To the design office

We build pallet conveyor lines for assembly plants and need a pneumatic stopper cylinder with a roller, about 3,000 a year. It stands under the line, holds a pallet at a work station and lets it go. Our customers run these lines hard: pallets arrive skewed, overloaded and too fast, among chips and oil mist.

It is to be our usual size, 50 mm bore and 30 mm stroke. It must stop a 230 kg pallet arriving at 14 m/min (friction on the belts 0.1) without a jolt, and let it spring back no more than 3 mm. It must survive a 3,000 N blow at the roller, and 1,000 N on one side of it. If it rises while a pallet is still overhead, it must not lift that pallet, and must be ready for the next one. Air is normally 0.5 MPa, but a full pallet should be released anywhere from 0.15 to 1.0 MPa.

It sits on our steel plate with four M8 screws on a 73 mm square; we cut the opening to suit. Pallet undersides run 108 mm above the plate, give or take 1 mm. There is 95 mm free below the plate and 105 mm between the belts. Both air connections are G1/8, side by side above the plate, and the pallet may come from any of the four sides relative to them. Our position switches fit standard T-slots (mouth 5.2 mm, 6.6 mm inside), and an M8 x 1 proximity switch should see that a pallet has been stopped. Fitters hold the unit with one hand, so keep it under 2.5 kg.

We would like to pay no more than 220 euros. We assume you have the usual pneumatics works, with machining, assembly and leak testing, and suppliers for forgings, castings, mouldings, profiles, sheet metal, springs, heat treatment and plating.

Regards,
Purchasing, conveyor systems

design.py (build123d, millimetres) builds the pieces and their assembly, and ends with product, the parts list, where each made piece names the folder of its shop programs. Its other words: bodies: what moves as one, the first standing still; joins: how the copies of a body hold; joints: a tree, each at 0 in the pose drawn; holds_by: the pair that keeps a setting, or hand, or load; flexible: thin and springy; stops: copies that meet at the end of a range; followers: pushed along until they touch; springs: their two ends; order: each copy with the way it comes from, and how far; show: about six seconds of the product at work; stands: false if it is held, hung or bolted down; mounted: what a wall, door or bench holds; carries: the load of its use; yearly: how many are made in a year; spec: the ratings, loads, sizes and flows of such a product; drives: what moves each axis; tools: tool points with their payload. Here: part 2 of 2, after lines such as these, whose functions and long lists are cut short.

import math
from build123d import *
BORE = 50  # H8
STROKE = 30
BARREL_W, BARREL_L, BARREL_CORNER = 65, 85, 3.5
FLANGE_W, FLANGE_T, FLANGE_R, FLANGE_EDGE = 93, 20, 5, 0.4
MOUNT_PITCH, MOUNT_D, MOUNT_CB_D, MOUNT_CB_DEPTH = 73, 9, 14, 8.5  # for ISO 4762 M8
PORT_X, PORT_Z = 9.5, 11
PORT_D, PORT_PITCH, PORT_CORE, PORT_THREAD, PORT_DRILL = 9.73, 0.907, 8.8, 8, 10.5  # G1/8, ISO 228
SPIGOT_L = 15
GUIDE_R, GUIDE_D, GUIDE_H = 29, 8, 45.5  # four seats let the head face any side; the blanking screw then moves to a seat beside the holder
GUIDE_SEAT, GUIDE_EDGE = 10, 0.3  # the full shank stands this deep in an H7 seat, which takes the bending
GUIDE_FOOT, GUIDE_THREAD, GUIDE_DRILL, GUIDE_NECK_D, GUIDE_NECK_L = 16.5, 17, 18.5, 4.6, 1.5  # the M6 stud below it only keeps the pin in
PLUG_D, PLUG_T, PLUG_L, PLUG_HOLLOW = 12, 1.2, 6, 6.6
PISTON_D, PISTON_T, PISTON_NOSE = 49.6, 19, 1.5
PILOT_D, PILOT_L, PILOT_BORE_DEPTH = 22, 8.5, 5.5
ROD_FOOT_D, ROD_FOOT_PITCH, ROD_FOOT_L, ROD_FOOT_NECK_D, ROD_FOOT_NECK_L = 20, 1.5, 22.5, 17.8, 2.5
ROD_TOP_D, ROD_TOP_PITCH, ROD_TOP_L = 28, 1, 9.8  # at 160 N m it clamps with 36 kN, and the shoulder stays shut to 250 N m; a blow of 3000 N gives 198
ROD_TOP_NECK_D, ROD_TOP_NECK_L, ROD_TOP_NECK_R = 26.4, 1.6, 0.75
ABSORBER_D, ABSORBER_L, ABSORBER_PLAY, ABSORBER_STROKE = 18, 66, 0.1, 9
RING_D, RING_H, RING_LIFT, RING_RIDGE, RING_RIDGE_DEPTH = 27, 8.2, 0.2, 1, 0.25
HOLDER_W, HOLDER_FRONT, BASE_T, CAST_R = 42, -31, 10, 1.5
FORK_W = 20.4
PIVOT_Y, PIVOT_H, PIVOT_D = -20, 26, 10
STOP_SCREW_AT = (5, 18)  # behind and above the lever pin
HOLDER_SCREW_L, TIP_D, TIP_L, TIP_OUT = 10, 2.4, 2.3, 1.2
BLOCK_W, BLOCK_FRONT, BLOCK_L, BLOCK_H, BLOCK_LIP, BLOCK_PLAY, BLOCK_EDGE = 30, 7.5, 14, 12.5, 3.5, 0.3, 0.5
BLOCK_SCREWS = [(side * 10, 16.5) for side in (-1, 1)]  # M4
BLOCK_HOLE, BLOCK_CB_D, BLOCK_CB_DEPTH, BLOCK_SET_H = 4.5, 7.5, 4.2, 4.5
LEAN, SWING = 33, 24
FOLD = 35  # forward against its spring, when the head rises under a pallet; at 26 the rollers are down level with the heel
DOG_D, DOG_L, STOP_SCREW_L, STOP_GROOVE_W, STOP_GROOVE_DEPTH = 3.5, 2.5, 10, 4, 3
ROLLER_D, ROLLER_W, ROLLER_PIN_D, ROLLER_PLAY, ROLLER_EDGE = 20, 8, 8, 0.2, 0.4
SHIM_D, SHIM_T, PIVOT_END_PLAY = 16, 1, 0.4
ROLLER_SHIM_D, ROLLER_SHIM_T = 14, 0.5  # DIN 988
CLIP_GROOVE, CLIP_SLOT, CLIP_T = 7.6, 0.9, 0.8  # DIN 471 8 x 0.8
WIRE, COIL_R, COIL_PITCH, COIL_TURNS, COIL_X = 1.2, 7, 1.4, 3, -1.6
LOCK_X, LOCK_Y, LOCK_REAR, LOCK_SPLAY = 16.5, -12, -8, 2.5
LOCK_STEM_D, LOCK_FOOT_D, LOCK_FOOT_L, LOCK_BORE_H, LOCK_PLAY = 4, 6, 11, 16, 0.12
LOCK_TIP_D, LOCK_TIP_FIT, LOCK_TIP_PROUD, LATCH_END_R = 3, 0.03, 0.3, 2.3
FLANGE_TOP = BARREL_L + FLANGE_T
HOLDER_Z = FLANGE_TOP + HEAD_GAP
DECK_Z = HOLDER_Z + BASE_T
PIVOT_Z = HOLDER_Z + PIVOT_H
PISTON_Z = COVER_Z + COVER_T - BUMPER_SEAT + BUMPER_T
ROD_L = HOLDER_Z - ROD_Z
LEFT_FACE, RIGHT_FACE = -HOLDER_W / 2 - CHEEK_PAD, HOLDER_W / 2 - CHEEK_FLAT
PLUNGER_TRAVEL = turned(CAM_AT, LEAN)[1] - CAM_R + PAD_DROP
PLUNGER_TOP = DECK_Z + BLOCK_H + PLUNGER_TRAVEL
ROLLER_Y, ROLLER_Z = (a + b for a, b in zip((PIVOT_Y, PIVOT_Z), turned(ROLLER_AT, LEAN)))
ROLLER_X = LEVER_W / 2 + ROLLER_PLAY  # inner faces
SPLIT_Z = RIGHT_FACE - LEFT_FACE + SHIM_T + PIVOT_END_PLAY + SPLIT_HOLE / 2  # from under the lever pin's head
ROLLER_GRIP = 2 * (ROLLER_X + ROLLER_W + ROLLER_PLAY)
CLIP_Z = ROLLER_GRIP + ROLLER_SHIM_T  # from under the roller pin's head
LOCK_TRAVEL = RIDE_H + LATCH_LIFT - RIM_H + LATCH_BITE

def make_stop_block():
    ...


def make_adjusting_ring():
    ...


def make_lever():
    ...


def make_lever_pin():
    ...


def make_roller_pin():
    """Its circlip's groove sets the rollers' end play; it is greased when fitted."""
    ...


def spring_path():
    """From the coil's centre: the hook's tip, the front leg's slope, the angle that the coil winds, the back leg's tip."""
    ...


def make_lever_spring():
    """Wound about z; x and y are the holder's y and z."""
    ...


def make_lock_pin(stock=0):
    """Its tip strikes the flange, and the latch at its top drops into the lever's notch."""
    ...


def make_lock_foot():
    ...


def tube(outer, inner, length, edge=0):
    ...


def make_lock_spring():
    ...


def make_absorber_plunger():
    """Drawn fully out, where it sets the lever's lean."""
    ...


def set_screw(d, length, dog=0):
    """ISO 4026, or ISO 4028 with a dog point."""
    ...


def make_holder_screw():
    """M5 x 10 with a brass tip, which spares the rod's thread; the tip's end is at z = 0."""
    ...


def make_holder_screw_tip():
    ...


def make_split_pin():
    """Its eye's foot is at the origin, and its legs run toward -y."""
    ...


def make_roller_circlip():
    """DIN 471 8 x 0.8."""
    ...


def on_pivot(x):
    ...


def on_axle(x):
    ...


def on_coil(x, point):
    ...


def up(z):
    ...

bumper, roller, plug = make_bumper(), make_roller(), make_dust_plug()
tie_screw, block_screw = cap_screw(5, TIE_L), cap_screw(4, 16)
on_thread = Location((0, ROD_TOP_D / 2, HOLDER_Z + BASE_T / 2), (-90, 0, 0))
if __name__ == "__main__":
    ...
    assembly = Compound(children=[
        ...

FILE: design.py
        up(PLUNGER_TOP) * make_absorber_plunger(),  # Absorber plunger-1
        up(DECK_Z + RING_LIFT) * make_adjusting_ring(),  # Adjusting ring-1
        on_thread * make_holder_screw(),  # Holder screw-1
        on_thread * make_holder_screw_tip(),  # Holder screw tip-1
        up(DECK_Z) * make_stop_block(),  # Stop block-1
        *[Location((x, y, DECK_Z + BLOCK_H - BLOCK_CB_DEPTH)) * block_screw for x, y in BLOCK_SCREWS],  # Block screw
        Location((0, RING_D / 2 + 6, DECK_Z + BLOCK_SET_H), (-90, 0, 0)) * set_screw(4, 6),  # Ring screw-1
        Location((0, PIVOT_Y, PIVOT_Z), (LEAN, 0, 0)) * make_lever(),  # Lever-1
        on_pivot(LEFT_FACE) * make_lever_pin(),  # Lever pin-1
        on_pivot(RIGHT_FACE) * tube(SHIM_D, PIVOT_D + 0.1, SHIM_T),  # Shim ring-1
        Location((LEFT_FACE + SPLIT_Z, PIVOT_Y + PIVOT_D / 2, PIVOT_Z)) * make_split_pin(),  # Split pin-1
        Location(on_coil(COIL_X, (0, 0)), (0, 90, 90)) * make_lever_spring(),  # Lever spring-1
        Location((-FORK_W / 2 + DOG_L - STOP_SCREW_L, PIVOT_Y + STOP_SCREW_AT[0], PIVOT_Z + STOP_SCREW_AT[1]), (0, -90, 0)) * set_screw(5, STOP_SCREW_L, DOG_L),  # Stop screw-1
        *[on_axle(x) * roller for x in (-ROLLER_X - ROLLER_W, ROLLER_X)],  # Roller
        on_axle(-ROLLER_GRIP / 2) * make_roller_pin(),  # Roller pin-1
        on_axle(ROLLER_GRIP / 2) * tube(ROLLER_SHIM_D, ROLLER_PIN_D + 0.1, ROLLER_SHIM_T),  # Roller shim-1
        on_axle(CLIP_Z + CLIP_SLOT - CLIP_T - ROLLER_GRIP / 2) * make_roller_circlip(),  # Roller circlip-1
        Location((LOCK_X, LOCK_Y, FLANGE_TOP)) * make_lock_pin(),  # Lock pin-1
        Location((LOCK_X, LOCK_Y, FLANGE_TOP + LOCK_FOOT_L)) * make_lock_spring(),  # Lock spring-1
        Location((LOCK_X, LOCK_Y, FLANGE_TOP + LOCK_TIP_PROUD)) * make_lock_foot(),  # Lock foot-1
    ])


def made(name, material, finish, **more):
    return {name: {"folder": name.lower().replace(" ", "_"), "material": material, "finish": finish, **more}}


def thread(male, d, pitch, start, end):
    return {"male": male, "d": d, "pitch": pitch, "from": start, "to": end}


ABSORBER = f"adjustable hydraulic shock absorber {ABSORBER_D} x {ABSORBER_L}, stroke {ABSORBER_STROKE}, 15 J, guided plunger, return spring 30 N"
HOLDER_SCREW = "set screw with brass tip M5 x 10, socket 2.5"
HOOK, _, WOUND, BACK_TIP = spring_path()
UP, DOWN, LEFT, RIGHT, FRONT, REAR = [0, 0, 1], [0, 0, -1], [-1, 0, 0], [1, 0, 0], [0, -1, 0], [0, 1, 0]

# Air, in place of electrics: 0.15 to 1.0 MPa from an outside 5/2 valve. The right port feeds the chamber under the piston through the
# barrel's rib, the left port the chamber above it through the spigot. Switches for the magnet and the lever are sold apart; no cable is fitted.
product = {
    "name": "Stopper cylinder 50 x 30 with roller lever, shock absorber and lock",
    "yearly": 3000,
    "pieces": {
        **made("Barrel", "aluminium 6063-T6", "#d4d6d2 anodised aluminium"),
        **made("Flange", "aluminium 6061-T6", "#0d1116 anodised aluminium",
               threads=[thread(False, PORT_D, PORT_PITCH, [x, -FLANGE_W / 2, PORT_Z], [x, PORT_THREAD - FLANGE_W / 2, PORT_Z]) for x in (-PORT_X, PORT_X)]),
        **made("Bottom cover", "aluminium 6061-T6", "anodised aluminium"),
        **made("Bumper", "rubber NBR", "black rubber"),
        **made("Guide pin", "steel C45", "chrome", threads=[thread(True, 6, 1, [0, 0, -GUIDE_SEAT - GUIDE_NECK_L], [0, 0, -GUIDE_FOOT])]),
        **made("Piston", "aluminium 6061-T6", "aluminium", threads=[thread(False, ROD_FOOT_D, ROD_FOOT_PITCH, [0, 0, 0], [0, 0, PISTON_T - PILOT_BORE_DEPTH])]),
        **made("Magnet washer", "aluminium 6061-T6", "aluminium"),
        **made("Piston rod", "steel C45", "chrome", threads=[thread(True, ROD_FOOT_D, ROD_FOOT_PITCH, [0, 0, -PILOT_L - ROD_FOOT_NECK_L], [0, 0, -ROD_FOOT_L]),
                                                             thread(True, ROD_TOP_D, ROD_TOP_PITCH, [0, 0, ROD_L + ROD_TOP_NECK_L], [0, 0, ROD_L + ROD_TOP_L])]),
        **made("Holder", "alloy steel 42CrMo4", "blackened steel", threads=[thread(False, ROD_TOP_D, ROD_TOP_PITCH, [0, 0, 0], [0, 0, BASE_T])]),
        **made("Adjusting ring", "aluminium 6061-T6", "anodised aluminium"),
        **made("Stop block", "alloy steel 42CrMo4", "blackened steel"),
        **made("Lever", "alloy steel 42CrMo4", "blackened steel"),
        **made("Lever pin", "steel C45", "blackened steel"),
        **made("Lever spring", "stainless spring steel 301", "stainless steel", flexible=True),
        **made("Roller", "steel C45", "blackened steel"),
        **made("Roller pin", "steel C45", "blackened steel"),
        **made("Lock pin", "alloy steel 42CrMo4", "blackened steel"),
        **made("Lock spring", "stainless steel 304", "stainless steel"),
        **made("Lock foot", "free-cutting steel 11SMnPb30", "blackened steel"),
        "Absorber case": {"bought": ABSORBER, "material": "steel", "finish": "blackened steel", "grams": 83},
        "Absorber dial": {"bought": ABSORBER, "material": "steel", "finish": "blackened steel", "grams": 8},
        "Absorber plunger": {"bought": ABSORBER, "material": "hardened steel", "finish": "blackened steel", "grams": 21},
        "Rod bush": {"bought": "sintered bronze bush 32 x 38 x 25", "material": "sintered bronze", "finish": "bronze", "grams": 54},
        "Rod seal": {"bought": "pneumatic rod seal with wiper 32 x 40 x 5.5 / 8.5, NBR u-cup, 16 bar", "material": "rubber NBR", "finish": "black rubber", "grams": 2.9},
        "Piston seal": {"bought": "pneumatic piston seal 50 x 42 x 3, NBR, double acting, 16 bar", "material": "rubber NBR", "finish": "black rubber", "grams": 2},
        "Wear ring": {"bought": "split piston guide ring 50 x 47 x 6", "material": "acetal (POM)", "finish": "white plastic", "grams": 1.9, "flexible": True},
        "Magnet ring": {"bought": "plastic-bonded ring magnet 48 x 38 x 4, magnetised along", "material": "bonded ferrite", "finish": "dark grey plastic", "grams": 10},
        "Cover O-ring": {"bought": "ORING 48x2", "material": "rubber NBR"},
        "Flange O-ring": {"bought": "ORING 51x1.5", "material": "rubber NBR"},
        "Piston O-ring": {"bought": "ORING 22x2", "material": "rubber NBR"},
        "Passage O-ring": {"bought": "ORING 5x1.5", "material": "rubber NBR"},
        "Passage ball": {"bought": "BALL 5"},
        "Dowel": {"bought": "ISO2338 3x10"},
        "Cover circlip": {"bought": "bore circlip DIN 472 52 x 2, groove 55 x 2.15", "material": "spring steel", "finish": "blackened spring steel", "grams": 8.8},
        "Split pin": {"bought": "opened split pin ISO1234 2 x 16, in 10 mm pin", "material": "mild steel", "finish": "blackened steel", "grams": 0.4, "flexible": True},  # it goes in straight, and its legs are then bent open
        "Shim ring": {"bought": "shim ring 10 x 16 x 1, steel, DIN 988", "material": "steel", "finish": "blackened steel", "grams": 1},
        "Roller shim": {"bought": "shim ring 8 x 14 x 0.5, steel, DIN 988", "material": "steel", "finish": "blackened steel", "grams": 0.4},
        "Roller circlip": {"bought": "shaft circlip DIN 471 8 x 0.8, groove 7.6 x 0.9", "material": "spring steel", "finish": "blackened spring steel", "grams": 0.24, "flexible": True},
        "Flange screw": {"bought": "ISO4762 M5x25", "finish": "zinc steel"},
        "Blanking screw": {"bought": "ISO4762 M6x16", "finish": "blackened steel"},
        "Block screw": {"bought": "ISO4762 M4x16", "finish": "blackened steel"},
        "Holder screw": {"bought": HOLDER_SCREW, "material": "steel, 45H", "finish": "blackened steel", "grams": 0.92, "threads": [thread(True, 5, 0.8, [0, 0, TIP_OUT], [0, 0, HOLDER_SCREW_L])]},
        "Holder screw tip": {"bought": HOLDER_SCREW, "material": "brass", "finish": "brass", "grams": 0.09},
        "Ring screw": {"bought": "ISO4026 M4x6", "finish": "blackened steel"},
        "Stop screw": {"bought": "dog-point set screw ISO 4028 M5x10 with locking patch", "material": "steel", "finish": "blackened steel", "grams": 1,
                       "threads": [thread(True, 5, 0.8, [0, 0, 0], [0, 0, DOG_L - STOP_SCREW_L])]},
        "Dust plug": {"bought": "push-in dust plug for a G1/8 port", "material": "LDPE", "finish": "#2458c8 plastic", "grams": 0.4},
    },
    "bodies": {
        "cylinder": ["Barrel-1"],
        "head": ["Piston-1", "Wear ring-1", "Piston seal-1", "Magnet ring-1", "Piston O-ring-1", "Magnet washer-1", "Bumper-2", "Piston rod-1", "Holder-1", "Holder screw-1", "Holder screw tip-1",
                 "Absorber case-1", "Stop block-1", "Block screw-1", "Block screw-2", "Ring screw-1", "Lever pin-1", "Shim ring-1", "Split pin-1", "Stop screw-1", "Lever spring-1", "Lock spring-1"],
        "lever": ["Lever-1", "Roller pin-1", "Roller shim-1", "Roller circlip-1"],
        "left roller": ["Roller-1"],
        "right roller": ["Roller-2"],
        "plunger": ["Absorber plunger-1"],
        "adjuster": ["Absorber dial-1", "Adjusting ring-1"],
        "lock": ["Lock pin-1", "Lock foot-1"],
    },
    # The rod's threads, the guide pin and the flange and block screws take locking compound, which is listed as no join
    "joins": [["Rod bush-1", "Flange-1", "press"], ["Passage ball-1", "Barrel-1", "press"], ["Dowel-1", "Barrel-1", "press"],
              ["Bumper-1", "Bottom cover-1", "press"], ["Bumper-2", "Magnet washer-1", "press"], ["Dust plug-1", "Flange-1", "press"], ["Dust plug-2", "Flange-1", "press"],
              ["Cover circlip-1", "Barrel-1", "snap"], ["Roller circlip-1", "Roller pin-1", "snap"], ["Lock foot-1", "Lock pin-1", "press"]],
    "joints": [
        {"name": "lift", "type": "slide", "on": "cylinder", "moves": "head", "at": [0, 0, BARREL_L], "axis": UP, "range": [0, STROKE]},
        {"name": "lever", "type": "hinge", "on": "head", "moves": "lever", "at": [0, PIVOT_Y, PIVOT_Z], "axis": LEFT, "range": [-FOLD, SWING], "holds_by": "load"},  # the pallet turns it either way; it rests between the torsion spring and the undrawn spring in the absorber
        {"name": "left roller", "type": "hinge", "on": "lever", "moves": "left roller", "at": [-ROLLER_X - ROLLER_W / 2, ROLLER_Y, ROLLER_Z], "axis": LEFT},
        {"name": "right roller", "type": "hinge", "on": "lever", "moves": "right roller", "at": [ROLLER_X + ROLLER_W / 2, ROLLER_Y, ROLLER_Z], "axis": LEFT},
        {"name": "plunger", "type": "slide", "on": "head", "moves": "plunger", "at": [0, 0, DECK_Z], "axis": UP, "range": [-ABSORBER_STROKE, 0]},
        {"name": "adjuster", "type": "hinge", "on": "head", "moves": "adjuster", "at": [0, 0, DECK_Z], "axis": UP, "holds_by": ["Ring screw-1", "Adjusting ring-1"]},  # the key passes over the guide pin when the head is raised
        {"name": "lock", "type": "slide", "on": "head", "moves": "lock", "at": [LOCK_X, LOCK_Y, PIVOT_Z], "axis": UP, "range": [-LOCK_TRAVEL, 0]},
    ],
    "stops": [
        {"joint": "lift", "at": 0, "between": ["Piston-1", "Bumper-1"]},
        {"joint": "lift", "at": STROKE, "between": ["Bumper-2", "Flange-1"]},
        {"joint": "lever", "at": -FOLD, "between": ["Lever-1", "Stop screw-1"]},
        {"joint": "lever", "at": SWING, "between": ["Lever-1", "Stop block-1"]},
    ],
    "followers": [
        {"joint": "plunger", "between": ["Absorber plunger-1", "Lever-1"], "toward": 1},
        {"joint": "lock", "between": ["Lock pin-1", "Flange-1", "Lever-1"], "toward": -1},
    ],
    "springs": [
        {"copy": "Lever spring-1", "from": ["head", on_coil(COIL_X, HOOK)], "to": ["lever", on_coil(COIL_X + COIL_PITCH * WOUND / 360, BACK_TIP)]},
        {"copy": "Lock spring-1", "from": ["lock", [LOCK_X, LOCK_Y, FLANGE_TOP + LOCK_FOOT_L]], "to": ["head", [LOCK_X, LOCK_Y, HOLDER_Z + LOCK_BORE_H]]},
    ],
    "drives": [{"joint": "lift", "by": ["Barrel-1", "Piston-1"], "rated": 982, "peak": 1963, "speed": 300}],  # upward, at 0.5 and 1.0 MPa; downward 580 and 1160 N
    "tools": [{"on": "Lever-1", "at": [0, ROLLER_Y, ROLLER_Z], "payload_kg": 23}],
    "order": [
        {"put": ["Barrel-1"]},
        {"put": ["Passage ball-1"], "from": DOWN, "travel": 10},
        {"put": ["Dowel-1"], "from": UP, "travel": 12},
        {"group": "piston", "steps": [
            {"put": ["Piston-1"]},
            {"put": ["Wear ring-1"], "from": DOWN, "travel": 12},
            {"put": ["Piston seal-1"], "from": UP, "travel": 15},
            {"put": ["Magnet ring-1", "Piston O-ring-1"], "from": UP, "travel": 10},
            {"put": ["Magnet washer-1"], "from": UP, "travel": 10},
            {"put": ["Bumper-2"], "from": UP, "travel": 10},
            {"put": ["Piston rod-1"], "from": UP, "travel": 30},
            {"put": ["Absorber case-1", "Absorber dial-1", "Absorber plunger-1"], "from": UP, "travel": 75}]},
        {"put": ["@piston"], "from": UP, "travel": 80},
        {"put": ["Flange O-ring-1", "Passage O-ring-1"], "from": UP, "travel": 40},
        {"group": "flange", "steps": [
            {"put": ["Flange-1"]},
            {"put": ["Rod seal-1"], "from": DOWN, "travel": 40},
            {"put": ["Rod bush-1"], "from": DOWN, "travel": 30}]},
        {"put": ["@flange"], "from": UP, "travel": 75},
        {"put": [f"Flange screw-{k}" for k in range(1, 5)], "from": UP, "travel": 30},
        {"group": "holder", "steps": [
            {"put": ["Holder-1"]},
            {"put": ["Lock pin-1"], "from": UP, "travel": 55},
            {"put": ["Lock spring-1"], "from": DOWN, "travel": 25},
            {"put": ["Lock foot-1"], "from": DOWN, "travel": 15}]},
        {"put": ["@holder"], "from": UP, "travel": 40},  # tightened to 160 N m while a key holds the rod's foot through the open barrel
        {"put": ["Holder screw-1", "Holder screw tip-1"], "from": REAR, "travel": 25},
        {"group": "cover", "steps": [
            {"put": ["Bottom cover-1"]},
            {"put": ["Cover O-ring-1"], "from": UP, "travel": 10},
            {"put": ["Bumper-1"], "from": UP, "travel": 10}]},
        {"put": ["@cover"], "from": DOWN, "travel": 20},
        {"put": ["Cover circlip-1"], "from": DOWN, "travel": 10},
        {"put": ["Adjusting ring-1"], "path": [[0, 0, 22], [0, 30, 0]]},
        {"put": ["Stop block-1"], "from": UP, "travel": 45},
        {"put": ["Block screw-1", "Block screw-2"], "from": UP, "travel": 25},
        {"put": ["Ring screw-1"], "from": REAR, "travel": 12},
        {"group": "lever", "steps": [
            {"put": ["Lever-1"]},
            {"put": ["Roller-1"], "from": LEFT, "travel": 10},
            {"put": ["Roller-2"], "from": RIGHT, "travel": 10},
            {"put": ["Roller pin-1"], "from": LEFT, "travel": 45},
            {"put": ["Roller shim-1"], "from": RIGHT, "travel": 6},
            {"put": ["Roller circlip-1"], "from": RIGHT, "travel": 6},
            {"put": ["Lever spring-1"], "from": FRONT, "travel": 30}]},
        {"put": ["@lever"], "from": FRONT, "travel": 45},
        {"put": ["Lever pin-1"], "from": LEFT, "travel": 50},
        {"put": ["Shim ring-1"], "from": RIGHT, "travel": 8},
        {"put": ["Split pin-1"], "from": REAR, "travel": 20},
        {"put": ["Stop screw-1"], "from": LEFT, "travel": 20},
        {"put": ["Guide pin-1", "Blanking screw-1"], "from": UP, "travel": 60},
        {"put": ["Dust plug-1", "Dust plug-2"], "from": FRONT, "travel": 10},
    ],
    "show": [
        {"move": {"lift": STROKE}, "seconds": 1},  # the head rises into the pallet's way
        {"move": {"lever": SWING, "left roller": 60, "right roller": 60}, "seconds": 1.5},  # the pallet is braked, and the lock catches
        {"move": {"lift": 0, "left roller": 230, "right roller": 230}, "seconds": 1},  # the head sinks, and the flange opens the lock
        {"move": {"lever": 0}, "seconds": 0.5},  # the absorber's spring resets the lever
        {"move": {"lift": STROKE / 2}, "seconds": 0.5},  # the head rises again, until the rollers meet the passing pallet's underside
        {"move": {"lift": STROKE, "lever": -SWING, "left roller": 500, "right roller": 500}, "seconds": 0.6},  # the lever folds under it
        {"move": {"left roller": 900, "right roller": 900}, "seconds": 0.7, "steady": True},  # the pallet runs off
        {"move": {"lever": 0}, "seconds": 0.4},  # the torsion spring lifts the lever for the next one
    ],
    "stands": False,
    "mounted": ["Flange-1"],
    "carries": [{"on": ["Roller-1", "Roller-2"], "newtons": 226, "way": REAR}],
    "spec": {
        "grams": 2000,
        "mates": [["Flange-1", "G1/8"], ["Flange-1", f"holes {MOUNT_PITCH}"]],
        "loads": [{"on": "Lever-1", "newtons": 3000, "way": REAR, "at": [0, ROLLER_Y, ROLLER_Z]}, {"in": "Barrel-1", "bar": 10},
                  {"on": "Guide pin-1", "newtons": 490, "way": RIGHT, "at": [0, GUIDE_R, HOLDER_Z + STROKE + BASE_T / 2]}],  # a skewed pallet, braked with 1000 N on one roller
        "work": [{"drive": "lever", "by": "fluid", "out": "plunger", "travel": PLUNGER_TRAVEL}],
        "flows": [{"of": "air", "bar": 10, "in": [PORT_X, PLUG_L + 2 - FLANGE_W / 2, BARREL_L + PORT_Z], "out": [0, -BORE / 2 + 2, PISTON_Z - 0.7], "bore": 1.5},
                  {"of": "air", "bar": 10, "in": [-PORT_X, PLUG_L + 2 - FLANGE_W / 2, BARREL_L + PORT_Z], "out": [0, -BORE / 2 + 4, BARREL_L - SPIGOT_L - 5], "bore": 2.5}],
    },
}
